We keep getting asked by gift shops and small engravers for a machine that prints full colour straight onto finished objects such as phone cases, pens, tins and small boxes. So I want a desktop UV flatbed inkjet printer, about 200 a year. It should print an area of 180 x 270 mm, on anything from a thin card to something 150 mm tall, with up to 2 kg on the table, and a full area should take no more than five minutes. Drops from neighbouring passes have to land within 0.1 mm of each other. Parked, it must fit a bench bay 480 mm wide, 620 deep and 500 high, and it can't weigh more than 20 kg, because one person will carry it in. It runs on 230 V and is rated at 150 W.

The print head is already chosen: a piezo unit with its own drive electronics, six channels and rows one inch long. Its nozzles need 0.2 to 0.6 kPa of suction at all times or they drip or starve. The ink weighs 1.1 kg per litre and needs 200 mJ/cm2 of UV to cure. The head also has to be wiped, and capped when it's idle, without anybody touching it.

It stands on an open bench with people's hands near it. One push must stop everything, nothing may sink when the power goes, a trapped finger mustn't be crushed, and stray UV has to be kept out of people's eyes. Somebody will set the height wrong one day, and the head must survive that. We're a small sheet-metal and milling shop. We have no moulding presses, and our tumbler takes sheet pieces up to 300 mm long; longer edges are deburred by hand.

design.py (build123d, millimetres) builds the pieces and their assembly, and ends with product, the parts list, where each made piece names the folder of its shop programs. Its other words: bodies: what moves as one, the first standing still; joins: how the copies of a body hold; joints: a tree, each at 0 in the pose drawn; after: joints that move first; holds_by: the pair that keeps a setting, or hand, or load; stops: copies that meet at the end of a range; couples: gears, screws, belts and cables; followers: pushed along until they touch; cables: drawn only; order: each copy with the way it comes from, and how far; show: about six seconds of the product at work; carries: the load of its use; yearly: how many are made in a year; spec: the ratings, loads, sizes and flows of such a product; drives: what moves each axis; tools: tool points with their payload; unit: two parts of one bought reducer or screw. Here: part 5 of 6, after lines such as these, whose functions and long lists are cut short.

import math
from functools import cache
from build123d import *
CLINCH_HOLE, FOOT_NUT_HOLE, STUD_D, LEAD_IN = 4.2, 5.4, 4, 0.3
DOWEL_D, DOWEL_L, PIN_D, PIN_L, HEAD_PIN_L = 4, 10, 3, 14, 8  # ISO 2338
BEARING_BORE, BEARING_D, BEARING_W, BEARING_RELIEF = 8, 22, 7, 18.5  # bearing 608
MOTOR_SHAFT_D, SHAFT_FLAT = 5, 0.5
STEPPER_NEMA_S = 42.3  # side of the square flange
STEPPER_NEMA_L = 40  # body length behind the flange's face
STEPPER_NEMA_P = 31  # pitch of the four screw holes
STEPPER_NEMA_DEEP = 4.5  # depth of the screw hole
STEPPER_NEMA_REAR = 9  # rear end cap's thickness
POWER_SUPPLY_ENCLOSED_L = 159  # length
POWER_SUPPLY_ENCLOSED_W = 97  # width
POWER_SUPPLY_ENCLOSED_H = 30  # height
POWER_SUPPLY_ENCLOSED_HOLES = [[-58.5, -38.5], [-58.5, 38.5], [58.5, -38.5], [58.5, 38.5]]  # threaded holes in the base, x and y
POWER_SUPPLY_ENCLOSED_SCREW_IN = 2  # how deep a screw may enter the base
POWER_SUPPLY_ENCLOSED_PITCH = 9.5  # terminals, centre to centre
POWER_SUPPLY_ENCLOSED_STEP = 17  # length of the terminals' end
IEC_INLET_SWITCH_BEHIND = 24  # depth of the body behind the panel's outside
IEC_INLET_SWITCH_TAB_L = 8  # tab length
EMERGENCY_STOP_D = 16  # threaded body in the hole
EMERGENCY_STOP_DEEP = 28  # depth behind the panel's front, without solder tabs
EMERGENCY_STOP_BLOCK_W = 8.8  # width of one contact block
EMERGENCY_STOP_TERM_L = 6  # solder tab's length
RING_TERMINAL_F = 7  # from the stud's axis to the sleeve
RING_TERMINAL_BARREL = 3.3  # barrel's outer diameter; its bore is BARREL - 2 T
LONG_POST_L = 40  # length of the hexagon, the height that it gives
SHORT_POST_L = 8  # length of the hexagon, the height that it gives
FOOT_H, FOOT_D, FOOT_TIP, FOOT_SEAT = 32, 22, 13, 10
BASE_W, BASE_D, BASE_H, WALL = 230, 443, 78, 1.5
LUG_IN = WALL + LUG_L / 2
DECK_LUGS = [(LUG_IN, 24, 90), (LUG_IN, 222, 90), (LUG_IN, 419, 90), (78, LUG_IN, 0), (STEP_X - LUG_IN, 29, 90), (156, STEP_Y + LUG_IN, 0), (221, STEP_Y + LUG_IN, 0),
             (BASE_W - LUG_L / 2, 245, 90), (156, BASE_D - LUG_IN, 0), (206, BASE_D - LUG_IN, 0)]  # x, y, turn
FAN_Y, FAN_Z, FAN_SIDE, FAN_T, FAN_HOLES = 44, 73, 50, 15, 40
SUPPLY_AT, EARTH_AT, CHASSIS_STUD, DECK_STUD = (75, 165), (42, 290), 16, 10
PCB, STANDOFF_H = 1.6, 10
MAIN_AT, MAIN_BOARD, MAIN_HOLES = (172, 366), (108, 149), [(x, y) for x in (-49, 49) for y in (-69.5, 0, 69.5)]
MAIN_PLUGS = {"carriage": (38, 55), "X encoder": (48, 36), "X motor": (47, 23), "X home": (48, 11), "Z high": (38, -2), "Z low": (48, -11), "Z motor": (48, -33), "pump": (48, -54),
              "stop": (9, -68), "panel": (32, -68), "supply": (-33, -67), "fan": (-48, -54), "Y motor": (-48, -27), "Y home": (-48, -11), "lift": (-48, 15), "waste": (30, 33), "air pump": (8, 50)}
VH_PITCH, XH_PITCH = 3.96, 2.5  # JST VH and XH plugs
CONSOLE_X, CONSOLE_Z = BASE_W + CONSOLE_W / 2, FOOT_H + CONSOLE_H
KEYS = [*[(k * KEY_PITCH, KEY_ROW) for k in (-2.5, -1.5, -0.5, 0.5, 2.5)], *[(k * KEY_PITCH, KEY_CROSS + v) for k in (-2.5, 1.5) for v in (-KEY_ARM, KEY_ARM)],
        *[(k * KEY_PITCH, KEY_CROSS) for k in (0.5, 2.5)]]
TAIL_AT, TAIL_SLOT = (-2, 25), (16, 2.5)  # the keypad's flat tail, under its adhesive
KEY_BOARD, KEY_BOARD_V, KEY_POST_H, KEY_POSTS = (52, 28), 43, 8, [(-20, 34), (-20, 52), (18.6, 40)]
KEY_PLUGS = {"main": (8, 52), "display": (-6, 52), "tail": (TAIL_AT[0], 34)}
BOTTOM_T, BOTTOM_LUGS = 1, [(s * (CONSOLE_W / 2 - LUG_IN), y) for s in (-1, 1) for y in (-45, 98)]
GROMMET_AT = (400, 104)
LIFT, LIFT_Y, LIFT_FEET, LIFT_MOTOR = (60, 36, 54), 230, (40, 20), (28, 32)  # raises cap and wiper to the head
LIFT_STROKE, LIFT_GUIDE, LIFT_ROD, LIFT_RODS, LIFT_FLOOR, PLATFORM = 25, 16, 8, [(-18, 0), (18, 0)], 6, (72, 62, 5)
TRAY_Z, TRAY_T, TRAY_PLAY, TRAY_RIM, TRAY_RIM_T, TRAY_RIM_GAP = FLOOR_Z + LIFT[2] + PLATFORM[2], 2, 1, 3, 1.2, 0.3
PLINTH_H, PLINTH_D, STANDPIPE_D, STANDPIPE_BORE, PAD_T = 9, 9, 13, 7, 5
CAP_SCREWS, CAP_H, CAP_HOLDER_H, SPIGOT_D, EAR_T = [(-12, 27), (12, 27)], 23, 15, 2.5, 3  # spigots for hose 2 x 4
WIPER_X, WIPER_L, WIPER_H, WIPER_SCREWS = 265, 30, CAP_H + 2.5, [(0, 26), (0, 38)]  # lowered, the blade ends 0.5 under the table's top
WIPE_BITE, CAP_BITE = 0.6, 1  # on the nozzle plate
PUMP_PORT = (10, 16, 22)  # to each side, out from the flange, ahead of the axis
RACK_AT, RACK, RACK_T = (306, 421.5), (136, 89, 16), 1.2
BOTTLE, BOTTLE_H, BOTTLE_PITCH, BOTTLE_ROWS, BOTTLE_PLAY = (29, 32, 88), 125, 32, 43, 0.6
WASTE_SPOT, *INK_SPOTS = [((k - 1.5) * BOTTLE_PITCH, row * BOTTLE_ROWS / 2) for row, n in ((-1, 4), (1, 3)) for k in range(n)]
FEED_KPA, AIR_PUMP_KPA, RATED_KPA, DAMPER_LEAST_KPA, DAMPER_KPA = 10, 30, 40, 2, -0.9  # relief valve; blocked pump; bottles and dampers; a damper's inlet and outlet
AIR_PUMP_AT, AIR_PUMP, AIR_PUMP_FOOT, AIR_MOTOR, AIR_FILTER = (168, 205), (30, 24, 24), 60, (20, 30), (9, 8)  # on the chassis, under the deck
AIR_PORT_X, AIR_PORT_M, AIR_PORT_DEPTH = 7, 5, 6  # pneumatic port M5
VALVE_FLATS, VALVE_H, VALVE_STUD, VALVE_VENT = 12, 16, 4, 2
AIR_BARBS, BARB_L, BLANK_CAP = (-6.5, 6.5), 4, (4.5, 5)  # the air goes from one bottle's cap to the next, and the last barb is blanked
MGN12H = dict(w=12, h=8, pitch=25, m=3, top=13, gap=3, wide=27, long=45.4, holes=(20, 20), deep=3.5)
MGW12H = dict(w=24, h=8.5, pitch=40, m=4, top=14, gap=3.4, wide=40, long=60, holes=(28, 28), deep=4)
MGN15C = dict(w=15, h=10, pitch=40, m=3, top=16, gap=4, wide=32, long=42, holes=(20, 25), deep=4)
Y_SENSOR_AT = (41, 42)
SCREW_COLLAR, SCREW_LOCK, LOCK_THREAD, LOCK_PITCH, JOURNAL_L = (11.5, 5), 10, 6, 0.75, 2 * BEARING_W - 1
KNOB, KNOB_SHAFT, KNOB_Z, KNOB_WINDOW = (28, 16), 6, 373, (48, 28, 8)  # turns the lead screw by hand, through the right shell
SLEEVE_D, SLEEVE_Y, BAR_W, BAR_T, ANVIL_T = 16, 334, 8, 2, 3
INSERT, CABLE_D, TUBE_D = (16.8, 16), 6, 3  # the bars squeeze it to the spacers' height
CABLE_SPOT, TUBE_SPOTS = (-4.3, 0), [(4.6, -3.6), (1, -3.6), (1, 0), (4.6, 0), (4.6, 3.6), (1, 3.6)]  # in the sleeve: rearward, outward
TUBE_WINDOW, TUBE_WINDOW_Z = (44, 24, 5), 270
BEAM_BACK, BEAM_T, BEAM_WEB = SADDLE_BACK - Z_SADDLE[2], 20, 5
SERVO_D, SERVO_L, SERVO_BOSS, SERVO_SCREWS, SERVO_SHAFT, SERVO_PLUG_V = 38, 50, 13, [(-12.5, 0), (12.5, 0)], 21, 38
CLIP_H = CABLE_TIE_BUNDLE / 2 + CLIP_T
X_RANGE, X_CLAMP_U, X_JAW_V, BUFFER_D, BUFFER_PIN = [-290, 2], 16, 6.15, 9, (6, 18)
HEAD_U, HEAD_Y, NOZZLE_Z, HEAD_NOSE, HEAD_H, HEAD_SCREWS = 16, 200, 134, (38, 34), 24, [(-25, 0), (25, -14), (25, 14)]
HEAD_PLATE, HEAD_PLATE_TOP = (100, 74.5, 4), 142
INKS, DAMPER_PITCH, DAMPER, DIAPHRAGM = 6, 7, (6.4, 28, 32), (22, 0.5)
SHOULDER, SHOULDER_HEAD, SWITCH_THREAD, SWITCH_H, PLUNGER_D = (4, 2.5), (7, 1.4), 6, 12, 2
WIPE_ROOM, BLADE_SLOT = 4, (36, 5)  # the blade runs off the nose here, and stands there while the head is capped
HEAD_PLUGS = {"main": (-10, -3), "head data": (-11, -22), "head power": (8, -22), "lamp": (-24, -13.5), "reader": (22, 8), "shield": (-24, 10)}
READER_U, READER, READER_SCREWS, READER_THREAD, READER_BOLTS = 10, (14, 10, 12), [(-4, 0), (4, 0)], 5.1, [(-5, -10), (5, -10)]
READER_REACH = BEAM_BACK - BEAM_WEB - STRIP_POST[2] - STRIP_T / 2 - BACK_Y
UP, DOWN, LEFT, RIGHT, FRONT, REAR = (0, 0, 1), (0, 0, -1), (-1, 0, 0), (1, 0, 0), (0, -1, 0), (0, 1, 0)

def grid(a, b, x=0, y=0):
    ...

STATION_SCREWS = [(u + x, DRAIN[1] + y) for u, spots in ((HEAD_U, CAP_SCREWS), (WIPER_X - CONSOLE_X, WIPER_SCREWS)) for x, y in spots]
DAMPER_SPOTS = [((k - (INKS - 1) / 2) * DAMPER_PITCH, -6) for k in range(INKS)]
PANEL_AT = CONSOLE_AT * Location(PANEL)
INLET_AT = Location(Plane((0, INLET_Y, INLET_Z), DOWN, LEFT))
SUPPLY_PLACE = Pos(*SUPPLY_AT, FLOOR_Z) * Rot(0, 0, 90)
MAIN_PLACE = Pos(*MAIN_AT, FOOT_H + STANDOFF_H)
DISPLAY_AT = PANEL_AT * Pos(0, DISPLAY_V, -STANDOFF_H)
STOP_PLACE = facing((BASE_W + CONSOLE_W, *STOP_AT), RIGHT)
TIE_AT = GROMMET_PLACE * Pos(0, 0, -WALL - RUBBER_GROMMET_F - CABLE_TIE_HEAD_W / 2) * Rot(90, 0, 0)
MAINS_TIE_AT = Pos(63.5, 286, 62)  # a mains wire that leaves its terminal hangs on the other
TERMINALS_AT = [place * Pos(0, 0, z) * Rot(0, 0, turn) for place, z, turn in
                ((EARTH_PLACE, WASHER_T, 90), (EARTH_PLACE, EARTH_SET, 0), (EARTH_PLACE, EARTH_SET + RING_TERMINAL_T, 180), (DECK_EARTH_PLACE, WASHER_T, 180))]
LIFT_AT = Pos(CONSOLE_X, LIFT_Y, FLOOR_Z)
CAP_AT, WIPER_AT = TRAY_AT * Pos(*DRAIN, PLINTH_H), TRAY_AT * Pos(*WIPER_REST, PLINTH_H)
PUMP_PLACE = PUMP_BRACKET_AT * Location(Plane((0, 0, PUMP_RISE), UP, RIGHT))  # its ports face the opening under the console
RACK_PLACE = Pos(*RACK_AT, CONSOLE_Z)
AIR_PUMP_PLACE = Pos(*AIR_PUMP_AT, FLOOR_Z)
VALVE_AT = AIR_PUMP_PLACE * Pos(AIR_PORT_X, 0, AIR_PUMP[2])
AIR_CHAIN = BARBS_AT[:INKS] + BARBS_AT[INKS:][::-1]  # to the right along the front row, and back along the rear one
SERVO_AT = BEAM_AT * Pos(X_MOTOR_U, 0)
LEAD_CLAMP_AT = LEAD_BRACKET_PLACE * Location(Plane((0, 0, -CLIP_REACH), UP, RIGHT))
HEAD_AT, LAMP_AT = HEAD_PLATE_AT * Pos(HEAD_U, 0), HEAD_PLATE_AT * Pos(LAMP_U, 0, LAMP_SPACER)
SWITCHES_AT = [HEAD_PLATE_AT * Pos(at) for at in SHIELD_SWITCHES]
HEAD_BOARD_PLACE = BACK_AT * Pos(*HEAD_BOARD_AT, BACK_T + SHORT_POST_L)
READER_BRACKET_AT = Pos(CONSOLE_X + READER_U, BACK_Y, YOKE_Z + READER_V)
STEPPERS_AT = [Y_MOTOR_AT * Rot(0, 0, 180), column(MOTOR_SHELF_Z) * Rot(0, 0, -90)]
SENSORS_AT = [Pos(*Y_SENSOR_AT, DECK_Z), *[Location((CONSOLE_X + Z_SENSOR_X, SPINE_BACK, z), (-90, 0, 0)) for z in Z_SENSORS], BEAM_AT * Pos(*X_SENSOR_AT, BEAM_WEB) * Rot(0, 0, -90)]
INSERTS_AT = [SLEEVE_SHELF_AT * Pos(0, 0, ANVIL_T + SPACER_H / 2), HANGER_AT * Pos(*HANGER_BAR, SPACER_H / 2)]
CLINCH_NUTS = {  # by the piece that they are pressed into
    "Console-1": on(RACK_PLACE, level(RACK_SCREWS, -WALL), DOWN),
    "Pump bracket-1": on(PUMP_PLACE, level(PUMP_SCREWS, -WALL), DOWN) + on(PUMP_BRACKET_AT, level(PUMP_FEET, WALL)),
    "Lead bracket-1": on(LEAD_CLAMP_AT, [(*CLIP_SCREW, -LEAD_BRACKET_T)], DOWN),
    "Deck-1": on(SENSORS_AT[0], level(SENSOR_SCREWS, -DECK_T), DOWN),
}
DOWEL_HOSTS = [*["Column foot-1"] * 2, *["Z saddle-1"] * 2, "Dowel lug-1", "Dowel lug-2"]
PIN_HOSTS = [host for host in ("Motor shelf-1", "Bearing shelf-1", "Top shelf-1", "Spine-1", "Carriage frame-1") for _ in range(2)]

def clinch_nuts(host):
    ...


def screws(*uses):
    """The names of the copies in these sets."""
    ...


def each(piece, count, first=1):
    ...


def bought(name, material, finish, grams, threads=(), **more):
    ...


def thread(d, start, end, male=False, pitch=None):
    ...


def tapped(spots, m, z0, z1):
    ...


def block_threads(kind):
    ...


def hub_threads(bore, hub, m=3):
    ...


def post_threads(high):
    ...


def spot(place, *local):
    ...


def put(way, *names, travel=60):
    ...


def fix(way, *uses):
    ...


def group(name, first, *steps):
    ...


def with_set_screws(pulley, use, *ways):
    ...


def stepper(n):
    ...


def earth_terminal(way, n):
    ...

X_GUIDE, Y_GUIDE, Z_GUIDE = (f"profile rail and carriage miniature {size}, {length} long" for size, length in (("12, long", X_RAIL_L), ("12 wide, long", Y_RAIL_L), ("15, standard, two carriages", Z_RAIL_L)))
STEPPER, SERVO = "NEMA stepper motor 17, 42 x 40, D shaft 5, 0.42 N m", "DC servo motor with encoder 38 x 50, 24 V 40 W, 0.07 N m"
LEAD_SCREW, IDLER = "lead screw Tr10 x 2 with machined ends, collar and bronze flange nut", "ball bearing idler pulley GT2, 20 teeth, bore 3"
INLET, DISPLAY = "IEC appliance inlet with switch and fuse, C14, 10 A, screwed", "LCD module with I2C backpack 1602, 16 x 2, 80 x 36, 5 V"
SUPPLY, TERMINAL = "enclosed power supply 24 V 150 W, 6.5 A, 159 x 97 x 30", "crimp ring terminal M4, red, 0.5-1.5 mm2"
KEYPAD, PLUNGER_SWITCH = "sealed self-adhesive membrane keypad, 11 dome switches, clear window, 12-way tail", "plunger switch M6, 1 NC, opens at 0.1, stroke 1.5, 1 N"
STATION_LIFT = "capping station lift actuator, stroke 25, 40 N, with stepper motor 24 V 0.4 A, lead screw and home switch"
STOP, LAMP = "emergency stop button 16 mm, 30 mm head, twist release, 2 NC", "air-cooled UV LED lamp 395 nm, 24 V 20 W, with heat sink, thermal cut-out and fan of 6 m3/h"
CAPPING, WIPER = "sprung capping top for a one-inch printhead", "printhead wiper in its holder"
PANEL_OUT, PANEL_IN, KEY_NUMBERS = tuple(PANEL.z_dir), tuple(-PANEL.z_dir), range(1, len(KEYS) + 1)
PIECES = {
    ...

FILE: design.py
    "Key standoff": {"bought": f"STANDOFF M3x{KEY_POST_H}"},
    "Display standoff": bought(f"self-clinching standoff M2 x {STANDOFF_H}, through thread, steel", "steel", "zinc steel", 0.9, tapped([(0, 0)], 2, 0, STANDOFF_H)),
    "Buffer pin": {"bought": "ISO2338 6x18"},
    "Dowel": {"bought": f"ISO2338 {DOWEL_D}x{DOWEL_L}"},
    "Pin": {"bought": f"ISO2338 {PIN_D}x{PIN_L}"},
    "Head pin": {"bought": f"ISO2338 {PIN_D}x{HEAD_PIN_L}"},
    "Outer ring": {"bought": "BEARING 608 2RS"},
    "Inner ring": {"bought": "BEARING 608 2RS"},
    "Z outer ring": {"bought": "BEARING 627 2RS"},
    "Z inner ring": {"bought": "BEARING 627 2RS"},
    "Shoulder screw": bought("low-head shoulder screw M3, shoulder 4 x 2.5", "stainless steel 303", "steel", 0.8, [thread(3, (0, 0, 0), (0, 0, -HEAD_PLATE[2]), True)]),
    "Lamp spacer": bought("nylon spacer M3 x 2, plain, outside 7", "PA66", "white plastic", 0.07),
    "Long post": bought("male-female hexagon standoff M3 x 40 + 6, 5.5 across flats, brass", "brass", "brass", 8.9, post_threads(LONG_POST_L)),
    "Short post": bought("male-female hexagon standoff M3 x 8 + 6, 5.5 across flats, brass", "brass", "brass", 1.8, post_threads(SHORT_POST_L)),
    "Spacer": bought("aluminium round spacer M3 x 15, plain, outside 6", "aluminium", "aluminium", 0.8),
    "Foot": bought(f"rubber foot {FOOT_D} x {FOOT_H} with steel washer, screw hole M4", "rubber", "black rubber", 8),
    "Grommet": bought("slit rubber grommet for a 16 mm hole, 16 x 8, 1.5 mm panel", "rubber", "black rubber", 1.5, flexible=True),
    "Cable tie": bought("cable tie 2.5 x 100, nylon, 80 N", "PA66", "black plastic", 0.3, flexible=True),
    "Mains tie": bought("cable tie 2.5 x 100, nylon, 80 N", "PA66", "black plastic", 0.2, flexible=True),
    "Inlet boot": bought("insulating rubber boot for a switched and fused C14 inlet", "rubber", "black rubber", 9, flexible=True),
    "Cable insert": bought("slit multi-hole rubber cable insert, for one lead of 6 and six of 3, 50 Shore A", "rubber EPDM", "black rubber", 1.8),
    "Lead clamp": bought("nylon P-clip for a bundle of 8, 10 wide, screw M3", "PA66", "black plastic", 0.7),
    "Wire edging": bought("adhesive-lined rubber edging for 1.5 mm sheet, cut to length", "rubber", "black rubber", 1.8, flexible=True),
    "Tube edging": bought("adhesive-lined rubber edging for 1 mm sheet, cut to length", "rubber", "black rubber", 0.5, flexible=True),
    "Buffer": bought("rubber sleeve 6 x 9, 13 long, 70 Shore A", "rubber", "black rubber", 0.6),
    "X rail": bought(X_GUIDE, "bearing steel", "ground steel", 246),
    "X block": bought(X_GUIDE, "bearing steel", "ground steel", 54, block_threads(MGN12H)),
    "Y rail": bought(Y_GUIDE, "bearing steel", "ground steel", 605),
    "Y block": bought(Y_GUIDE, "bearing steel", "ground steel", 103, block_threads(MGW12H)),
    "Z rail": bought(Z_GUIDE, "bearing steel", "ground steel", 341),
    "Z block": bought(Z_GUIDE, "bearing steel", "ground steel", 59, block_threads(MGN15C)),
    "Stepper motor": bought(STEPPER, "die-cast aluminium", "aluminium", 53.2, tapped(grid(STEPPER_NEMA_P, STEPPER_NEMA_P), 3, 0, -STEPPER_NEMA_DEEP)),
    "Stepper stator": bought(STEPPER, "laminated steel", "black paint", 222.6),
    "Stepper shaft": bought(STEPPER, "stainless steel 303", "ground steel", 4.1),
    "Stepper leads": bought(STEPPER, "copper wire in pvc", "red plastic", 0.23),
    "Servo motor": bought(SERVO, "steel", "zinc steel", 240, tapped(SERVO_SCREWS, 3, 0, -4)),
    "Servo shaft": bought(SERVO, "steel", "ground steel", 8),
    "Motor pulley": bought("timing pulley GT2, 20 teeth, 6 mm belt, bore 5", "aluminium 6061", "aluminium", 6, hub_threads(MOTOR_SHAFT_D, 16)),
    "Y pulley": bought("timing pulley GT2, 20 teeth, 6 mm belt, bore 8", "aluminium 6061", "aluminium", 4.7, hub_threads(BEARING_BORE, 16)),
    "Big pulley": bought("timing pulley GT2, 60 teeth, 6 mm belt, bore 8", "aluminium 6061", "aluminium", 31.5, hub_threads(BEARING_BORE, 20, 4)),
    "Idler wheel": bought(IDLER, "aluminium 6061", "black anodised", 3),
    "Idler hub": bought(IDLER, "bearing steel", "steel", 1.5),
    "X belt": bought("timing belt round-tooth 2 mm, 6 wide, open, 812 long", "rubber", "black rubber", 6, flexible=True),
    "Y belt": bought("timing belt round-tooth 2 mm, 6 wide, open, 828 long", "rubber", "black rubber", 6, flexible=True),
    "Reduction belt": bought("timing belt GT2, 6 wide, endless, 200 long", "rubber", "black rubber", 1.5, flexible=True),
    "Lead screw": bought(LEAD_SCREW, "stainless steel 304", "steel", 125, [thread(LOCK_THREAD, (0, 0, -JOURNAL_L), (0, 0, -2 * BEARING_W - SCREW_LOCK), True, LOCK_PITCH)]),
    "Lead nut": bought(LEAD_SCREW, "bronze", "brass", 26),
    "Coupling": bought("flexible clamp coupling 19 x 25, bores 5 and 5", "aluminium", "aluminium", 16),
    "Release knob": bought("aluminium knob 28 x 16, bore 6, two set screw holes M3", "aluminium", "black anodised", 23, hub_threads(KNOB_SHAFT, KNOB[0] - 4)),
    "Fork sensor": bought("slotted optical sensor, 5 mm gap, 5 V", "PC", "black plastic", 2),
    "Encoder strip": bought("linear scale film 180 lines an inch, 7 x 406", "PET", "#3c3c3a plastic", 0.8, flexible=True),
    "Encoder reader": bought("optical encoder reader, two channels, 180 lines an inch, 5 V", "PC", "black plastic", 2, tapped(READER_SCREWS, 2, 0, -READER_THREAD)),
    "Printhead": bought("piezo printhead with drive electronics and thermistor, six channels, 24 V 15 W", "PPS", "black plastic", 95),
    "Ink damper": bought(f"pressure-regulating ink damper for UV ink, with self-sealing diaphragm valve, inlet {DAMPER_LEAST_KPA} to {RATED_KPA} kPa, outlet {DAMPER_KPA} kPa", "PP", "white plastic", 7),
    "UV lamp": bought(LAMP, "aluminium", "black anodised", 85),
    "Lamp fan": bought(LAMP, "PBT", "black plastic", 8),
    "Shield switch": bought(PLUNGER_SWITCH, "stainless steel 303", "steel", 4, [thread(SWITCH_THREAD, (0, 0, 0), (0, 0, LEAD_IN - HEAD_PLATE[2]), True)]),
    "Switch plunger": bought(PLUNGER_SWITCH, "stainless steel 303", "steel", 0.2),
    "Lift base": bought(STATION_LIFT, "aluminium", "black anodised", 260, tapped(grid(*LIFT_FEET), 3, 0, LIFT_FLOOR)),
    "Lift platform": bought(STATION_LIFT, "aluminium", "aluminium", 80, tapped(STATION_SCREWS, 3, 0, -PLATFORM[2])),
    "Cap holder": bought(CAPPING, "acetal (POM)", "black plastic", 18),
    "Head cap": bought(CAPPING, "rubber EPDM", "black rubber", 6),
    "Wiper holder": bought(WIPER, "acetal (POM)", "black plastic", 6),
    "Wiper": bought(WIPER, "rubber EPDM", "black rubber", 0.5),
    "Pump": bought("peristaltic pump 24 V 5 W", "PP", "white plastic", 110),
    "Air pump": bought(f"miniature diaphragm air pump, brushless, 24 V 1.5 W, 0.5 l/min, {AIR_PUMP_KPA} kPa at most, with inlet filter", "PPS", "black plastic", 50,
                       tapped([(AIR_PORT_X, 0)], AIR_PORT_M, AIR_PUMP[2], AIR_PUMP[2] - AIR_PORT_DEPTH)),
    "Relief valve": bought(f"miniature in-line air relief valve, set to {FEED_KPA} kPa, with 0.2 mm bleed, M5 with seal to barb", "brass", "brass", 14,
                           [thread(AIR_PORT_M, (0, 0, 0), (0, 0, -VALVE_STUD), True)]),
    "Blanking cap": bought(f"rubber blanking cap for a {SPIGOT_D} mm barb", "rubber EPDM", "black rubber", 0.1),
    "Ink bottle": bought(f"opaque bottle of UV ink, 80 ml, for {RATED_KPA} kPa, sealed swivel cap with dip tube and two air barbs", "HDPE", "#6b3530 plastic", 95),
    "Waste bottle": bought("waste ink bottle, 60 ml, vented cap with float switch", "HDPE", "#d5d6d0 plastic", 22),
    "Power supply": bought(SUPPLY, "aluminium", "aluminium", 480, tapped(POWER_SUPPLY_ENCLOSED_HOLES, 3, 0, POWER_SUPPLY_ENCLOSED_SCREW_IN)),
    "Terminal cover": bought(SUPPLY, "PC", "clear", 2),
    "Mains inlet": bought(INLET, "PA6", "black plastic", 28),
    "Mains rocker": bought(INLET, "PC", "red plastic", 1.5),
    "Earth terminal": bought(TERMINAL, "copper, tinned", "tin", 0.56),
    "Terminal sleeve": bought(TERMINAL, "PVC", "red plastic", 0.08),
    "Lock washer": bought("toothed lock washer DIN 6798 M4", "spring steel", "zinc steel", 0.1),
    "Base fan": bought("axial fan 50 x 50 x 15, 24 V 1.5 W, 21 m3/h", "PBT", "black plastic", 31),
    "Display": bought(DISPLAY, "glass-filled epoxy board", "green", 8.8),
    "Display bezel": bought(DISPLAY, "mild steel", "black paint", 8),
    "Display screen": bought(DISPLAY, "glass and acrylic light guide", "#66688a plastic", 15.2),
    "Display backpack": bought(DISPLAY, "epoxy board with parts", "black plastic", 6),
    "Overlay": bought(KEYPAD, "PET", "#8b9c9b plastic", 10.5),
    "Display pane": bought(KEYPAD, "PET", "clear", 1.5),
    "Key cap": bought(KEYPAD, "PET", "white plastic", 0.08),
    "Stop button": bought(STOP, "PA6", "black plastic", 5, [thread(EMERGENCY_STOP_D, (0, 0, -9.5), (0, 0, -0.5), True, 1)]),
    "Stop button head": bought(STOP, "PA6", "red plastic", 6),
    "Stop button ring": bought(STOP, "PA6", "grey plastic", 1.5, [thread(EMERGENCY_STOP_D, (0, 0, -5.9), (0, 0, -2), False, 1)]),
    "Stop button contacts": bought(STOP, "PA6", "grey plastic", 5),
}

BODIES = {
    "base": ["Chassis-1"],
    "table": ["Table-1", "Y saddle-1", "Y flag-1", "Y block-1", "Y belt clamp-1", "Toothed plate-1", *screws("table", "Y flag", "Y belt")],
    "beam": ["Beam-1", "Z saddle-1", *each("Z block", 2), "Yoke-1", "Nut block-1", "Lead nut-1", "Z flag-1", *each("Dowel", 2, 3), "X rail-1", "Servo motor-1", "Idler slider-1", "Idler hub-2",
             "X belt-1", "Lead bracket-1", *clinch_nuts("Lead bracket-1"), "Lead clamp-1", *each("Buffer pin", 2), *each("Buffer", 2), *each("Strip post", 2), *each("Strip plate", 2),
             "Encoder strip-1", "Fork sensor-4", "Root cover-1",
             *screws("Z saddle", "yoke", "yoke left", "yoke right", "lead nut", "Z flag", "beam", "X motor", "X rail", "X idler", "X tension", "X lock", "X sensor", "strip",
                     "root top", "root end", "lead bracket", "lead clamp")],
    "carriage": ["Carriage back-1", "X block-1", "X belt clamp-1", "Clamp plate-1", "Carriage frame-1", *each("Pin", 2, 9), "Head plate-1", *each("Head pin", 2), "Printhead-1",
                 *each("Ink damper", INKS), "UV lamp-1", "Lamp fan-1", *each("Lamp spacer", 2), "Lamp duct-1", *each("Shoulder screw", 4), *each("Shield switch", 2), *each("Short post", 4),
                 "Head board-1", "Reader bracket-1", "Encoder reader-1", "Sleeve hanger-1", *each("Spacer", 2, 3), "Cable insert-2", "Carriage bar-1", "Carriage cover-1",
                 *screws("carriage", "X clamp", "X belt", "frame", "pull", "push", "head", "lamp", "duct", "head board", "reader", "reader bracket", "hanger", "carriage bar", "cover front", "cover side")],
    "shield": ["Lamp shield-1"],
    **{f"plunger {n}": [f"Switch plunger-{n}"] for n in (1, 2)},
    "station": ["Lift platform-1", "Service tray-1", "Absorber pad-1", "Cap holder-1", "Head cap-1", "Wiper holder-1", "Wiper-1", *screws("cap and wiper")],
    "Y shaft": ["Y shaft-1", "Y pulley-1", "Big pulley-1", *each("Inner ring", 2), *screws("Y pulley", "big pulley")],
    "Y motor": ["Stepper shaft-1", "Motor pulley-1", *screws("small pulley")],
    "Y idler": ["Idler wheel-1"],
    "Z screw": ["Lead screw-1", "Coupling-1", "Release knob-1", *screws("release knob"), "Stepper shaft-2", "Lock nut-1", *each("Z inner ring", 3)],
    "X motor": ["Servo shaft-1", "Motor pulley-2", *screws("X pulley")],
    "X idler": ["Idler wheel-2"],
    **{f"key {n}": [f"Key cap-{n}"] for n in KEY_NUMBERS},
}
BEAM_RAISED = {"aside": {name: (0, 0, 100) for body in ("beam", "carriage", "shield", "plunger 1", "plunger 2", "X motor", "X idler") for name in BODIES[body]}}  # on its own screw

ORDER = [
    # The welded base
    {"put": ["Chassis-1"]},
    put(DOWN, *each("Board standoff", len(MAIN_HOLES)), "Chassis earth stud-1"), put(UP, *each("Foot nut", 4)),
    group("console", ["Console-1"], put(DOWN, *clinch_nuts("Console-1"), travel=100), put(PANEL_OUT, *each("Key standoff", len(KEY_POSTS)), *each("Display standoff", 4))),
    put(UP, "@console", travel=100),
    put(UP, "Base wall-1", travel=100),
    put(UP, *each("Lug", len(DECK_LUGS)), *each("Dowel lug", 2)), put(UP, *each("Dowel", 2, 5)),  # the lugs are welded while screwed to one flat jig plate, which stands on the chassis
    put(DOWN, *each("Lug", len(BOTTOM_LUGS), len(DECK_LUGS) + 1)),
    put(DOWN, *each("Foot", 4)), fix(DOWN, "feet"),
    # Electrics
    put(LEFT, "Mains inlet-1", "Mains rocker-1"),
    put(RIGHT, "Base fan-1", travel=20), fix(LEFT, "inlet", "fan"), {"put": each("Nut M3", 6), "path": [[40, 0, 0], [0, 0, 80]]},
    {"put": ["Inlet boot-1"], "path": [[40, 0, 0], [0, 0, 80]]},
    put(UP, "Power supply-1", "Terminal cover-1", travel=90), put(DOWN, *each("Washer M3", 4), travel=24), fix(DOWN, "supply"),
    put(UP, "Lock washer-1"), earth_terminal(UP, 1), put(UP, "Nut M4-1"), earth_terminal(UP, 2), earth_terminal(UP, 3), put(UP, "Lock washer-2"), put(UP, "Nut M4-2"),
    {"put": ["Mains tie-1"], "in_place": "tied"},
    {"put": ["Main board-1"], "path": [[0, 0, 20], [-20, -20, 0], [0, 0, 70]]}, put(UP, *screws("main board"), travel=90),
    put(UP, "Air pump-1", travel=90), fix(UP, "air pump"), put(UP, "Relief valve-1"),
    put(RIGHT, "Grommet-1", travel=10), {"put": ["Wire edging-1"], "path": [[0, 0, 10], [-20, 0, 0], [0, 0, 70]]},
    # Service station; the suction hose goes on the cap first, down the standpipe, and onto the pump from below
    {"put": ["Lift base-1", "Lift platform-1"], "path": [[0, 0, 6], [0, -190, 0], [0, 0, -80]]}, fix(DOWN, "lift"),
    group("pump", ["Pump bracket-1"], put(LEFT, *clinch_nuts("Pump bracket-1")[:2]), put(UP, *clinch_nuts("Pump bracket-1")[2:]), put(RIGHT, "Pump-1"), fix(RIGHT, "pump")),
    {"put": ["@pump"], "path": [[0, 0, 6], [0, -100, 0], [0, 0, -90]]}, fix(DOWN, "pump bracket"),
    put(UP, "Service tray-1"), put(UP, "Absorber pad-1"), put(UP, "Cap holder-1", "Head cap-1"), put(UP, "Wiper holder-1", "Wiper-1"), fix(UP, "cap and wiper"),
    # Controls
    put(RIGHT, "Stop button-1", "Stop button head-1"), *[{"put": [name], "path": [[-25, 0, 0], [0, 0, -70]]} for name in ("Stop button ring-1", "Stop button contacts-1")],
    put(PANEL_OUT, "Overlay-1", "Display pane-1", *each("Key cap", len(KEYS))),
    put(PANEL_IN, "Key board-1"), fix(PANEL_IN, "key board"),
    put(PANEL_IN, "Display-1", "Display bezel-1", "Display screen-1", "Display backpack-1"), fix(PANEL_IN, "display"),
    # Y axis, built aside
    group("Y spindle", ["Y shaft-1"], put(DOWN, "Inner ring-1", "Outer ring-1"), put(UP, "Inner ring-2", "Outer ring-2")),
    with_set_screws("Motor pulley-1", "small pulley", RIGHT, FRONT), with_set_screws("Big pulley-1", "big pulley", RIGHT, FRONT), with_set_screws("Y pulley-1", "Y pulley", RIGHT, REAR),
    group("Y drive", ["Y housing-1"], put(DOWN, "@Y spindle"), put(DOWN, "Y motor plate-1"), fix(DOWN, "Y motor plate"),
          put(UP, *stepper(1)), fix(DOWN, "Y motor"),
          put(DOWN, "@small pulley"), put(DOWN, "@big pulley"), put(UP, "@Y pulley"),
          {"put": ["Reduction belt-1"], "in_place": "wound"}),  # endless: it goes on with the small pulley, and the motor slides to tighten it
    group("tensioner", ["Idler fork-1"], put(REAR, "Idler wheel-1", "Idler hub-1"), fix(UP, "Y idler")),
    group("deck", ["Deck-1"], put(DOWN, *clinch_nuts("Deck-1")), put(UP, "Deck earth stud-1"), put(DOWN, "Lock washer-3"), earth_terminal(DOWN, 4), put(DOWN, "Nut M4-3"),
          put(DOWN, "Rail bed-1"), put(DOWN, "@Y drive"), fix(UP, "Y housing"), put(UP, "@tensioner"), fix(FRONT, "Y tension"),
          {"put": ["Y belt-1"], "in_place": "threaded"}, put(LEFT, "Y belt clamp-1"), put(UP, "Toothed plate-1"), fix(RIGHT, "Y belt"),
          put(UP, "Y rail-1"), fix(UP, "Y rail"), put(FRONT, "Y block-1", travel=240), put(UP, *each("Rail cap", 2)), fix(UP, "rail caps"), put(UP, "Fork sensor-1"), fix(UP, "Y sensor")),
    group("table", ["Table-1"], put(DOWN, "Y flag-1"), fix(UP, "Y flag")),
    # Column and Z axis
    group("Z nut", ["Nut block-1"], put(DOWN, "Lead screw-1", "Lead nut-1", travel=220), fix(DOWN, "lead nut")),
    group("Z spindle", ["Bearing shelf-1"], put(UP, "Z inner ring-1", "Z outer ring-1"), put(UP, "Z inner ring-2", "Z outer ring-2"), put(UP, "Bearing retainer-1"), fix(UP, "retainer"),
          put(UP, "Spacer-5"), fix(UP, "Z stop"), put(UP, "@Z nut"), put(DOWN, "Lock nut-1"), put(DOWN, "Coupling-1")),
    with_set_screws("Release knob-1", "release knob", RIGHT, REAR),
    group("Z motor", ["Motor shelf-1"], put(DOWN, *stepper(2)), fix(UP, "Z motor")),
    group("Z steady", ["Top shelf-1"], put(UP, "Z inner ring-3", "Z outer ring-3"), put(UP, *each("Long post", 2))),
    group("Z saddle", ["Z saddle-1"], put(REAR, "Yoke-1"), fix(FRONT, "yoke"), put(FRONT, *each("Dowel", 2, 3))),
    group("column", ["Spine-1"], put(REAR, "@Z spindle"), fix(FRONT, "bearing shelf"), put(DOWN, "@Z motor"), fix(FRONT, "motor shelf"),
          put(DOWN, "Column foot-1"), fix(DOWN, "spine"), put(DOWN, *each("Dowel", 2)), put(UP, "@Z steady", travel=100), fix(FRONT, "top shelf"),
          put(FRONT, *each("Pin", 8)),  # before the shelves' screws are drawn tight
          put(REAR, "Column rib-1"), fix(FRONT, "rib"), put(FRONT, "Z rail-1"), fix(FRONT, "Z rail"), put(UP, *each("Z block", 2), travel=330),
          put(FRONT, "@Z saddle"), fix(FRONT, "Z saddle"), fix(LEFT, "yoke left"), fix(RIGHT, "yoke right"),
          put(REAR, *each("Fork sensor", 2, 2)), fix(REAR, "Z sensors"), put(REAR, "Z flag-1"), fix(REAR, "Z flag"),
          put(REAR, "Cable guard-1"), fix(REAR, "guard"), put(UP, "@release knob"), put(UP, "Sleeve shelf-1"), fix(UP, "sleeve shelf")),
    put(UP, "@column", travel=110), fix(DOWN, "jacks", "column"),
    # Beam and X axis
    group("X tensioner", ["Idler slider-1"], put(FRONT, "Idler wheel-2", "Idler hub-2"), fix(FRONT, "X idler")),
    with_set_screws("Motor pulley-2", "X pulley", RIGHT, UP),
    group("lead bracket", ["Lead bracket-1"], put(LEFT, *clinch_nuts("Lead bracket-1"))),
    group("beam", ["Beam-1"], put(REAR, *each("Buffer pin", 2)), put(REAR, "@lead bracket"), fix(REAR, "lead bracket"),
          put(REAR, "Servo motor-1", "Servo shaft-1"), fix(FRONT, "X motor"), put(FRONT, "@X pulley"),
          put(FRONT, "@X tensioner"), fix(LEFT, "X tension"), fix(REAR, "X lock"), put(FRONT, *each("Buffer", 2), "Fork sensor-4"), fix(FRONT, "X sensor")),
    put(FRONT, "@beam", travel=100), fix(FRONT, "beam"),
    put(RIGHT, "Lead clamp-1"), fix(RIGHT, "lead clamp"), {"put": ["Cable tie-1"], "in_place": "tied"},  # on the beam's leads; the tie lies behind the grommet
    put(FRONT, *each("Strip post", 2)), put(FRONT, "Encoder strip-1"), put(FRONT, *each("Strip plate", 2)), fix(FRONT, "strip"),
    {"put": ["X belt-1"], "in_place": "threaded"},
    put(FRONT, "X rail-1"), fix(FRONT, "X rail"), put(RIGHT, "X block-1", travel=120),
    put(FRONT, "X belt clamp-1"), put(FRONT, "Clamp plate-1"), fix(UP, "X belt"),
    # Carriage
    group("head plate", ["Head plate-1"], put(UP, *each("Head pin", 2)), *[put(UP, f"Shield switch-{n}", f"Switch plunger-{n}") for n in (1, 2)],
          put(DOWN, "Lamp shield-1"), put(DOWN, *each("Shoulder screw", 4))),
    group("carriage", ["Carriage back-1"], put(FRONT, "Carriage frame-1"), fix(REAR, "frame"), put(FRONT, *each("Short post", 4)),
          put(REAR, "Reader bracket-1"), fix(REAR, "reader bracket"), put(DOWN, "Encoder reader-1"), fix(UP, "reader"), put(REAR, "Sleeve hanger-1"), fix(REAR, "hanger"),
          put(UP, *each("Pin", 2, 9)), fix(UP, "push"), put(DOWN, "@head plate"), fix(UP, "pull")),
    put(FRONT, "@carriage"), fix(FRONT, "carriage", "X clamp"),

    put(FRONT, "Head board-1"), fix(FRONT, "head board"),
    put(UP, *each("Lamp spacer", 2)), put(UP, "UV lamp-1", "Lamp fan-1"), {"put": ["Printhead-1"], "path": [[0, 0, 22], [0, -70, 0]]}, fix(UP, "head", "lamp"),
    put(UP, "Lamp duct-1"), fix(FRONT, "duct"),
    put(UP, *each("Ink damper", INKS)),
    # Sleeve and covers
    put(UP, *each("Spacer", 4)), put(UP, *each("Cable insert", 2)), put(UP, "Column bar-1", "Carriage bar-1"), fix(UP, "column bar", "carriage bar"),
    group("left shell", ["Left shell-1"], put(RIGHT, "Tube edging-1")), group("right shell", ["Right shell-1"], put(LEFT, "Tube edging-2")),
    {"put": ["@left shell"], "path": [[-18, 0, 0], [0, 0, 340]]}, fix(LEFT, "left shell"), {"put": ["@right shell"], "path": [[10, 0, 0], [0, 0, 340]]}, put(RIGHT, *screws("right shell"), travel=8),
    put(UP, "Column cap-1"), fix(FRONT, "column cap"),
    put(RIGHT, "Root cover-1"), fix(UP, "root top"), fix(RIGHT, "root end"),
    put(UP, "Carriage cover-1", travel=130), fix(FRONT, "cover front"), fix(RIGHT, "cover side"),
    # Every lead is plugged into the open base; then it is closed
    put(UP, "@deck", travel=80) | BEAM_RAISED, fix(UP, "deck") | BEAM_RAISED,
    put(UP, "Y saddle-1"), put(UP, "@table") | BEAM_RAISED, fix(UP, "table"),
    put(DOWN, "Bottom cover-1"), fix(DOWN, "bottom cover"),
    # Ink
    put(UP, "Bottle tray-1"), put(UP, "Bottle holder-1"), fix(UP, "rack"),
    put(UP, *each("Ink bottle", INKS), "Waste bottle-1"), put(UP, "Blanking cap-1"),
]


def lead(d, *way):
    """Points along straight runs with round corners; a name in the way says which body carries what follows."""
    corners, body = [], "base"
    for item in way:
        if isinstance(item, str):
            body = item
        else:
            corners.append((body, Vector(item)))
    runs = [(b - a).normalized() for (_, a), (_, b) in zip(corners, corners[1:])]
    points = [(*corners[0], runs[0])]
    for (body, corner), before, after in zip(corners[1:], runs, runs[1:]):
        reach = BEND_RATIO * d * math.tan(math.radians(before.get_angle(after) / 2))
        points += [(body, corner - before * reach, before), (body, corner + after * reach, after)][reach < 0.01:]
    return [[body, tuple(point), tuple(run)] for body, point, run in [*points, (*corners[-1], runs[-1])]]


def cable(d, finish, *way):
    return {"d": d, "finish": finish, "through": lead(d, *way)}


def plug(name, z, dx=0, dy=0):
    """Down from the height z into a socket of the main board."""
    x, y, top = spot(MAIN_PLACE, *MAIN_PLUGS[name], PCB + PLUG_H)
    return (x + dx, y + dy, z), (x + dx, y + dy, top)


def terminal(k, z):
    """Out of a terminal of the supply (two plus, two minus, earth, N, L), and on to the height z."""
    x, y, low = spot(SUPPLY_PLACE, (POWER_SUPPLY_ENCLOSED_L - POWER_SUPPLY_ENCLOSED_STEP) / 2, 3 - POWER_SUPPLY_ENCLOSED_W / 2 + (k + 0.5) * POWER_SUPPLY_ENCLOSED_PITCH, POWER_SUPPLY_ENCLOSED_H - 11.5)
    return (x, y + 3.3, low), (x, y + 20, low), (x, y + 40, z)


def tab(x, y, out=0):
    """Behind a tab of the mains inlet."""
    return spot(INLET_AT, x, y, -IEC_INLET_SWITCH_BEHIND - IEC_INLET_SWITCH_TAB_L - out)


def ring(k, out):
    """Into an earth terminal, from so far off its stud."""
    return [spot(TERMINALS_AT[k], x, 0, RING_TERMINAL_BARREL / 2) for x in (out, RING_TERMINAL_F + 4)]


def stepper_lead(k):
    return [spot(STEPPERS_AT[k], 0, -STEPPER_NEMA_S / 2 - out, 0.6 * STEPPER_NEMA_REAR - STEPPER_NEMA_L) for out in (12, 23.5)]


def head_plug(name, out, dv=0):
    """Into a socket of the head board, from so far in front of it."""
    return [spot(HEAD_BOARD_PLACE * Pos(0, dv), *HEAD_PLUGS[name], PCB + PLUG_H + k) for k in (out, 0)]


def key_plug(name, out):
    return [spot(PANEL_AT, *KEY_PLUGS[name], -KEY_POST_H - PCB - PLUG_H - k) for k in (0, out)]


def in_sleeve(rearward=0, outward=0):
    return [[body, (x + outward * way[2], y + rearward, z - outward * way[0]), way] for body, (x, y, z), way in SLEEVE_WAY]


def ink_tube(bottle, riser_x, damper):
    x, y, z = spot(RACK_PLACE, *INK_SPOTS[bottle], TRAY_T + BOTTLE_H + 4)
    side = math.copysign(4, y - RACK_AT[1])  # the rear row's tubes lie above and behind the front row's
    window, riser_y, inside = TUBE_WINDOW_Z + side, RISER_Y + side, in_sleeve(*TUBE_SPOTS[bottle])
    start, end, inlet = inside[0][1], inside[-1][1], spot(HEAD_AT, *DAMPER_SPOTS[damper], HEAD_H + DAMPER[2] + 4)
    up = lead(TUBE_D, (x, y, z), (x, y, window), (riser_x, 386 + side, window), (riser_x, riser_y, window), (riser_x, riser_y, start[2]), (riser_x, *start[1:]), start)
    down = lead(TUBE_D, "carriage", end, (297 + 3.5 * damper, *end[1:]), (297 + 3.5 * damper, 232, 246), (*inlet[:2], 246), inlet)
    return {"d": TUBE_D, "finish": "black plastic", "through": up[:-1] + inside + down[1:]}


def air_barb(place):
    """Down onto a barb of a bottle's cap, from below the ink tubes."""
    return [(*spot(place)[:2], AIR_HIGH), spot(place, 0, 0, BARB_L)]


def air_feed():
    """From the relief valve through the wire window, up the column behind the guard, and out to the first bottle."""
    start, x, y = spot(VALVE_AT, 0, 0, VALVE_H + BARB_L), spot(AIR_CHAIN[0])[0], RISER_Y - 4
    return cable(TUBE_D, "black plastic", start, (*start[:2], AIR_LOW), (215, y, AIR_LOW), (x, y, AIR_LOW), (x, y, AIR_HIGH), *air_barb(AIR_CHAIN[0]))


def carriage_cable():
    inside, (before, socket) = in_sleeve(*CABLE_SPOT), head_plug("main", 20)
    start, end = inside[0][1], inside[-1][1]
    up = lead(CABLE_D, *plug("carriage", 82)[::-1], (296, RISER_Y, 82), (296, RISER_Y, start[2]), (288, *start[1:]), start)
    down = lead(CABLE_D, "carriage", end, (before[0], *end[1:]), (*before[:2], end[2]), before, socket)
    return {"d": CABLE_D, "finish": WIRE, "through": up[:-1] + inside + down[1:]}


def beam_lead(d, name, x, y, z, height, *start):
    """From the beam, through the clip behind the X motor and a hanging loop at x, to the grommet; it lies (y, z) off the bundle's middle."""
    at, down, held = (GROMMET_AT[0] + y, GROMMET_AT[1] + z), plug(name, height), [spot(LEAD_CLAMP_AT, y, v, CLIP_H - z) for v in (-14, 14)]
    return cable(d, WIRE, "beam", *start, (*start[-1][:2], LOOP_TOP), (held[0][0], LOOP_Y, LOOP_TOP), *held,
                 "base", (x, held[0][1], LOOP_LOW), (x, at[0], LOOP_LOW), (x, *at), (TIE_X, *at), (305, *at), (255, down[0][1], height), *down)


def stop_lead(k, block, side):
    """From a tab of the stop button, along the console's floor, to its pin of the plug."""
    end, x = spot(STOP_PLACE, block * EMERGENCY_STOP_BLOCK_W / 2, side * 6.7, -EMERGENCY_STOP_DEEP - EMERGENCY_STOP_TERM_L), 243.5 + 1.5 * k
    return cable(1.4, WIRE, end, (x, *end[1:]), (x, 118, 46), (x, 250, 46), (x, 280 + 1.6 * k, 76), *plug("stop", 76 - 2 * k, XH_PITCH * (3 * block + side) / 2))


TIE_X = spot(TIE_AT)[0]
LOOP_Y, LOOP_TOP, LOOP_LOW = 365, 238, 26  # gives the lift its slack
WIRE, BEND_RATIO, PLUG_H, RISER_Y = "black rubber", 3.1, 7, 368
AIR_LOW, AIR_HIGH = 90, 262.5  # the air tubes' runs under the deck and over the bottles
# The inserts grip tubes and cable; the sleeve runs from one to the other, and its ends are taped to the bundle
SLEEVE_WAY = [*[("base", spot(INSERTS_AT[0], x, 0), LEFT) for x in (11, -4.5)], ("base", (155, 324, 427), LEFT),
              ("base", (88, 314, 405), (-0.8, -0.15, -0.6)), ("carriage", (84, 280, 251), (0.8, -0.15, -0.6)),
              ("carriage", (165, 270, 229.5), RIGHT), *[("carriage", spot(INSERTS_AT[1], x, 0), RIGHT) for x in (-4.5, 6)]]
Z_LEADS = [spot(place, 0, 12, EAR_T / 2) for place in SENSORS_AT[1:3]]
PUMP_PORTS = [spot(PUMP_PLACE, side * PUMP_PORT[0], PUMP_PORT[2], PUMP_PORT[1]) for side in (-1, 1)]
WASTE_NIPPLE = spot(RACK_PLACE, *WASTE_SPOT, TRAY_T + BOTTLE_H + 4)

# Supply rails
#   230 V, 0.8 A    inlet under its boot, its 3.15 A slow fuse and two-pole rocker -> supply; earth -> chassis stud -> supply, its minus, and deck stud
#   24 V, 6.5 A     supply -> "supply" plug and 6.3 A fuse of the main board -> 5 V converter
#   24 V drives     24 V -> 10 A two-pole relay; one pole, precharged through 1 kilohm -> X bridge, three stepper drivers; 1 A fuse -> pump; 1 A fuse -> air pump; 2 A fuse -> UV lamp; 4 A at most
#   24 V head       24 V -> the relay's other pole -> 1.5 A fuse -> printhead 0.6 A, base fan, lamp fan
#   5 V, 1 A        converter on the main board -> sensors, encoders, display, key board, head board
#   3.3 V, 0.2 A    regulator on the main board -> controller, stop latch, line driver and receivers, the drivers' logic
# Loads and inputs, by the main board's plug; leads of different kinds differ in the plug's series or its number of ways
#   USB             the computer, through a TVS array to the controller
#   X motor         DC servo, 1.7 A, capped at 2 A by its H-bridge; X encoder and X home beside it, through the grommet
#   Y motor, Z motor    1.7 A steppers, each from a 1.5 A driver module set to 0.6 A a phase to limit a pinch, and Z's to 0.2 A on the way down; no brakes, the Z screw locks itself
#   lift            the station's 0.4 A stepper, from a third module, and its home switch
#   Y home, Z low, Z high    fork sensors, to controller inputs; waste: the bottle's float switch, which stops the pump
#   pump            0.2 A, from a MOSFET; fan: 0.06 A, on while the relay is closed
#   air pump        0.06 A, from a MOSFET, on while the head prints or is cleaned; when it stops, the bottles vent through the relief valve's bleed
#   stop            one contact cuts the relay's coil; the other clears a latch that shuts off every driver and the lamp until a key resets it
#   panel           I2C to the key board, which takes the keypad's tail, and on to the display
#   carriage        ten twisted pairs through the sleeve to the head board: printhead (four LVDS pairs, thermistor; two flat cables),
#                   lamp 0.85 A (MOSFET) and its fan, strip reader, and the shield's two switches in series, which stop X and Y and turn Z back
CABLES = [
    {"d": SLEEVE_D, "finish": "black fabric", "through": in_sleeve()[1:-1]},
    carriage_cable(),
    *[ink_tube(k, *way) for k, way in enumerate([(274, 1), (281, 0), (287, 2), (264, 3), (270, 5), (277.5, 4)])],
    cable(4, "black plastic", "station", spot(CAP_AT, 0, 0, -8), spot(CAP_AT, 0, 0, -18),
          "base", (*spot(CAP_AT)[:2], 45), (322, HEAD_Y, 45), (322, 108, 45), spot(Pos(PUMP_PORTS[0]), 0, -14), PUMP_PORTS[0]),  # the loop gives the lift its slack
    cable(4, "black plastic", PUMP_PORTS[1], spot(Pos(PUMP_PORTS[1]), 0, -14), (235, 108, 88), (235, 255, 88), (238, 290, 101), (238, 364, 101), (266, 364, 101),
          (266, 364, TUBE_WINDOW_Z - 4), (266, 382, TUBE_WINDOW_Z - 4), (*WASTE_NIPPLE[:2], TUBE_WINDOW_Z - 4), WASTE_NIPPLE),
    cable(2, WIRE, *[spot(Pos(WASTE_NIPPLE), -7, 0, z) for z in (-4, 9)], (262, 384, 262), (262, 370, 262), (262, 370, 90), *plug("waste", 90)),
    cable(4, WIRE, *[spot(LIFT_AT, 0, 40, z) for z in (1 + LIFT_MOTOR[0], 51)], (232, 291, 86), *plug("lift", 86)),
    *[cable(2.4, f"{colour} plastic", *way) for colour, k, s in (("brown", 6, -1), ("blue", 5, 1)) for way in (
        [tab(7 * s, -15.5), tab(7 * s, -15.5, 9), tab(4 * s, 10.5, 9), tab(4 * s, 10.5)],  # inlet to switch
        [*terminal(k, 0)[:2], *[spot(MAINS_TIE_AT, 1.25 * s, y) for y in (-10, 10)], tab(4 * s, 17.5, 31), tab(4 * s, 17.5)])],  # switch to supply
    cable(2.4, "green plastic", tab(0, -11.5), tab(0, -11.5, 30), *ring(0, 44)),
    cable(1.5, "green plastic", *terminal(3, 0)[:2], *[(x, y, z + 2) for x, y, z in terminal(4, 0)[1::-1]]),  # earths the 24 V side
    cable(2.4, "green plastic", *terminal(4, ring(1, 0)[0][2]), *ring(1, terminal(4, 0)[0][0] - EARTH_AT[0])),
    cable(2.4, "green plastic", *ring(2, 32)[::-1], (10, 180, 72), *ring(3, 32)),  # slack, so that the deck can be lifted
    cable(2.4, "red plastic", *terminal(0, 70), *plug("supply", 70, VH_PITCH)),
    cable(2.4, "black plastic", *terminal(2, 70), *plug("supply", 70, -VH_PITCH)),
    *[cable(1.4, f"{colour} plastic", (9, FAN_Y + FAN_SIDE / 2, 56 + k), (9, 78, 56 + k), (129, 78, 56 + k), *plug("fan", 58 + k, dy=k / 2)) for colour, k in (("red", 2.5), ("black", -2.5))],
    cable(2.5, WIRE, spot(SENSORS_AT[0]), (*Y_SENSOR_AT, 90), (126, 100, 77), (134, 335, 77), *plug("Y home", 77)),
    cable(3.5, WIRE, *stepper_lead(0), (121, 312, 82), *plug("Y motor", 82)),
    cable(3.5, WIRE, *stepper_lead(1), (235, 365, 84), *plug("Z motor", 84)),
    cable(2.5, WIRE, Z_LEADS[0], (*Z_LEADS[0][:2], 151), (311.5, 340, 151), (311.5, 364, 151), (311.5, 364, 74), (245, 364, 74), *plug("Z low", 74)),
    cable(2.5, WIRE, Z_LEADS[1], (*Z_LEADS[1][:2], 335), (312.5, 311, 322), (312.5, RISER_Y, 260), (312.5, RISER_Y, 70), (245, RISER_Y, 70), *plug("Z high", 70)),
    cable(2.5, WIRE, spot(PUMP_PLACE, 0, -13.8, -39), (241, 296, 65), *plug("pump", 65)),
    cable(2.5, WIRE, *[spot(AIR_PUMP_PLACE, 0, AIR_PUMP[1] / 2 + AIR_MOTOR[1] + out, AIR_PUMP[2] / 2) for out in (0, 12)], (AIR_PUMP_AT[0], 282, 66), *plug("air pump", 66)),
    air_feed(),
    *[cable(TUBE_D, "black plastic", *air_barb(a)[::-1], *air_barb(b)) for a, b in zip(AIR_CHAIN[1::2], AIR_CHAIN[2::2])],
    *[stop_lead(k, block, side) for k, (block, side) in enumerate(grid(2, 2))],
    *[cable(0.3, "white plastic", *[spot(PANEL_AT, u + edge, v, z) for (u, v), z in ((TAIL_AT, 0), (TAIL_AT, -KEY_POST_H - PCB - 1), (KEY_PLUGS["tail"], -KEY_POST_H - PCB - 1))])
      for edge in (-5.5, 5.5)],  # the first and last of the tail's twelve ways
    cable(3, WIRE, *key_plug("main", 22), (238, 60, 42), (238, 255, 42), (238, 277, 56), (215, 277, 62), *plug("panel", 62)),
    cable(2.5, WIRE, *key_plug("display", 12), spot(DISPLAY_AT, -36, 9, -18), spot(DISPLAY_AT, -36, 9, -7.3)),  # soldered to the display's pins
    beam_lead(3.5, "X motor", 348, 2, 0.8, 63, spot(SERVO_AT, -8, SERVO_PLUG_V, -SERVO_L - 6.5)),
    beam_lead(3.5, "X encoder", 354, -0.8, -2, 67, spot(SERVO_AT, 6, SERVO_PLUG_V, -SERVO_L - 6.5)),
    beam_lead(2.5, "X home", 342, -1.7, 1.7, 61, spot(SENSORS_AT[3]), spot(SENSORS_AT[3], 0, 0, -SERVO_L - 6.5 - BEAM_WEB)),
    *[cable(0.5, "white plastic", "carriage", spot(HEAD_AT, u, 16.5, HEAD_H + 3), spot(HEAD_AT, u, 16.5, HEAD_H + 6),
            *[spot(HEAD_BOARD_PLACE * Pos(HEAD_PLUGS[name]), 0, -k, PCB + 1) for k in (9, 0)]) for name, u in (("head data", -7), ("head power", 7))],
    cable(2.5, WIRE, "carriage", *[spot(LAMP_AT, x, 11, z) for x, z in ((12.5, 5), (20.5, 5), (20.5, 36))], *head_plug("lamp", 10)),
    *[cable(1, WIRE, "carriage", spot(place, -side, 0, SWITCH_H), spot(place, -side, 0, 2 * SWITCH_H), spot(place, -side, *by), *head_plug("shield", out, XH_PITCH * (pair + side / 2)))
      for place, (by, out, pair) in zip(SWITCHES_AT, (((25, 65), 10, 1), ((-10, 50), 7, -1))) for side in (-1, 1)],
    cable(2, WIRE, "carriage", spot(READER_BRACKET_AT, READER[0] / 2, READER_REACH - 3, -4), (308, 263, 206), (324, 249, 206), (324, 249, 236), (324, 214.5, 236), *head_plug("reader", 10)),
]

# The station rises by the beam's lift and so much more to wipe or to cap; work up to 20 thick can stay under the beam meanwhile, and with thicker work the table first runs fully forward
WIPE_LIFT, CAP_LIFT = (NOZZLE_Z - TRAY_Z - PLINTH_H - high for high in (WIPER_H - WIPE_BITE, CAP_H - CAP_BITE))
WIPE_X = [WIPER_X - CONSOLE_X - HEAD_U - (side * HEAD_NOSE[0] + WIPE_ROOM) / 2 for side in (-1, 1)]
# The head prints only to the right, with the lamp behind it, and the lamp burns on both strokes while it is over the print. 6 W of UV give 55 mJ/cm2 a stroke;
# at eight passes a band the last drops get four strokes, 220 mJ/cm2. Ramps of 3 m/s2 twist the column by 0.02 at the nozzles.
PASSES, PRINT_SPEED, PASS_X, PRINT_Y, PRINT_Z = 8, 300, (X_RANGE[0] + 2, WIPE_X[0]), 120, 6.5
STROKE = {"seconds": round((PASS_X[1] - PASS_X[0]) / PRINT_SPEED, 1), "steady": True}

product = {
    "name": "Mini cantilever flatbed UV inkjet printer",
    "yearly": 200,
    "pieces": PIECES,
    "bodies": BODIES,
    "joins": [
        # TIG tacks and short fillets; those at the base's step show outside
        ["Console-1", "Chassis-1", "weld"], ["Base wall-1", "Chassis-1", "weld"], ["Base wall-1", "Console-1", "weld"],
        *[[f"Lug-{n}", "Console-1" if x > BASE_W - LUG_IN else "Base wall-1", "weld"] for n, (x, _, _) in enumerate(DECK_LUGS, 1)],
        *[[name, "Console-1", "weld"] for name in each("Lug", len(BOTTOM_LUGS), len(DECK_LUGS) + 1) + each("Dowel lug", 2)],
        *[[name, "Chassis-1", "press"] for name in [*each("Board standoff", len(MAIN_HOLES)), *each("Foot nut", 4), "Chassis earth stud-1"]], ["Deck earth stud-1", "Deck-1", "press"],
        *[[name, "Console-1", "press"] for name in each("Key standoff", len(KEY_POSTS)) + each("Display standoff", 4)],
        *[[name, host, "press"] for host in CLINCH_NUTS for name in clinch_nuts(host)],
        ["Overlay-1", "Console-1", "glue"], ["Grommet-1", "Console-1", "snap"], ["Inlet boot-1", "Mains inlet-1", "press"],
        ["Wire edging-1", "Console-1", "glue"], ["Tube edging-1", "Left shell-1", "glue"], ["Tube edging-2", "Right shell-1", "glue"],
        *[join for n in (1, 2) for join in ([f"Buffer pin-{n}", "Beam-1", "press"], [f"Buffer-{n}", f"Buffer pin-{n}", "glue"])],
        *[[f"{kind}-{n}", host, "press"] for kind, hosts in (("Dowel", DOWEL_HOSTS), ("Pin", PIN_HOSTS), ("Head pin", ["Head plate-1"] * 2)) for n, host in enumerate(hosts, 1)],
        *[join for n in (1, 2) for join in ([f"Inner ring-{n}", "Y shaft-1", "press"], [f"Outer ring-{n}", "Y housing-1", "glue"])],  # with retaining compound
        *[[f"Z outer ring-{n}", host, "press"] for n, host in enumerate(["Bearing shelf-1"] * 2 + ["Top shelf-1"], 1)],
        *[[name, "Lead screw-1", "press"] for name in each("Z inner ring", 3)],  # push fits: the lock nut clamps the lower two, the top one floats
        ["Coupling-1", "Lead screw-1", "clamp"], ["Coupling-1", "Stepper shaft-2", "clamp"],
        *[[name, "Printhead-1", "press"] for name in each("Ink damper", INKS)],  # pushed onto the inlets, where their own rubber rings grip and seal
        *[[name, "Bottle tray-1", "rests"] for name in [*each("Ink bottle", INKS), "Waste bottle-1"]], ["Absorber pad-1", "Service tray-1", "rests"],
        ["Blanking cap-1", "Ink bottle-4", "press"],
    ],
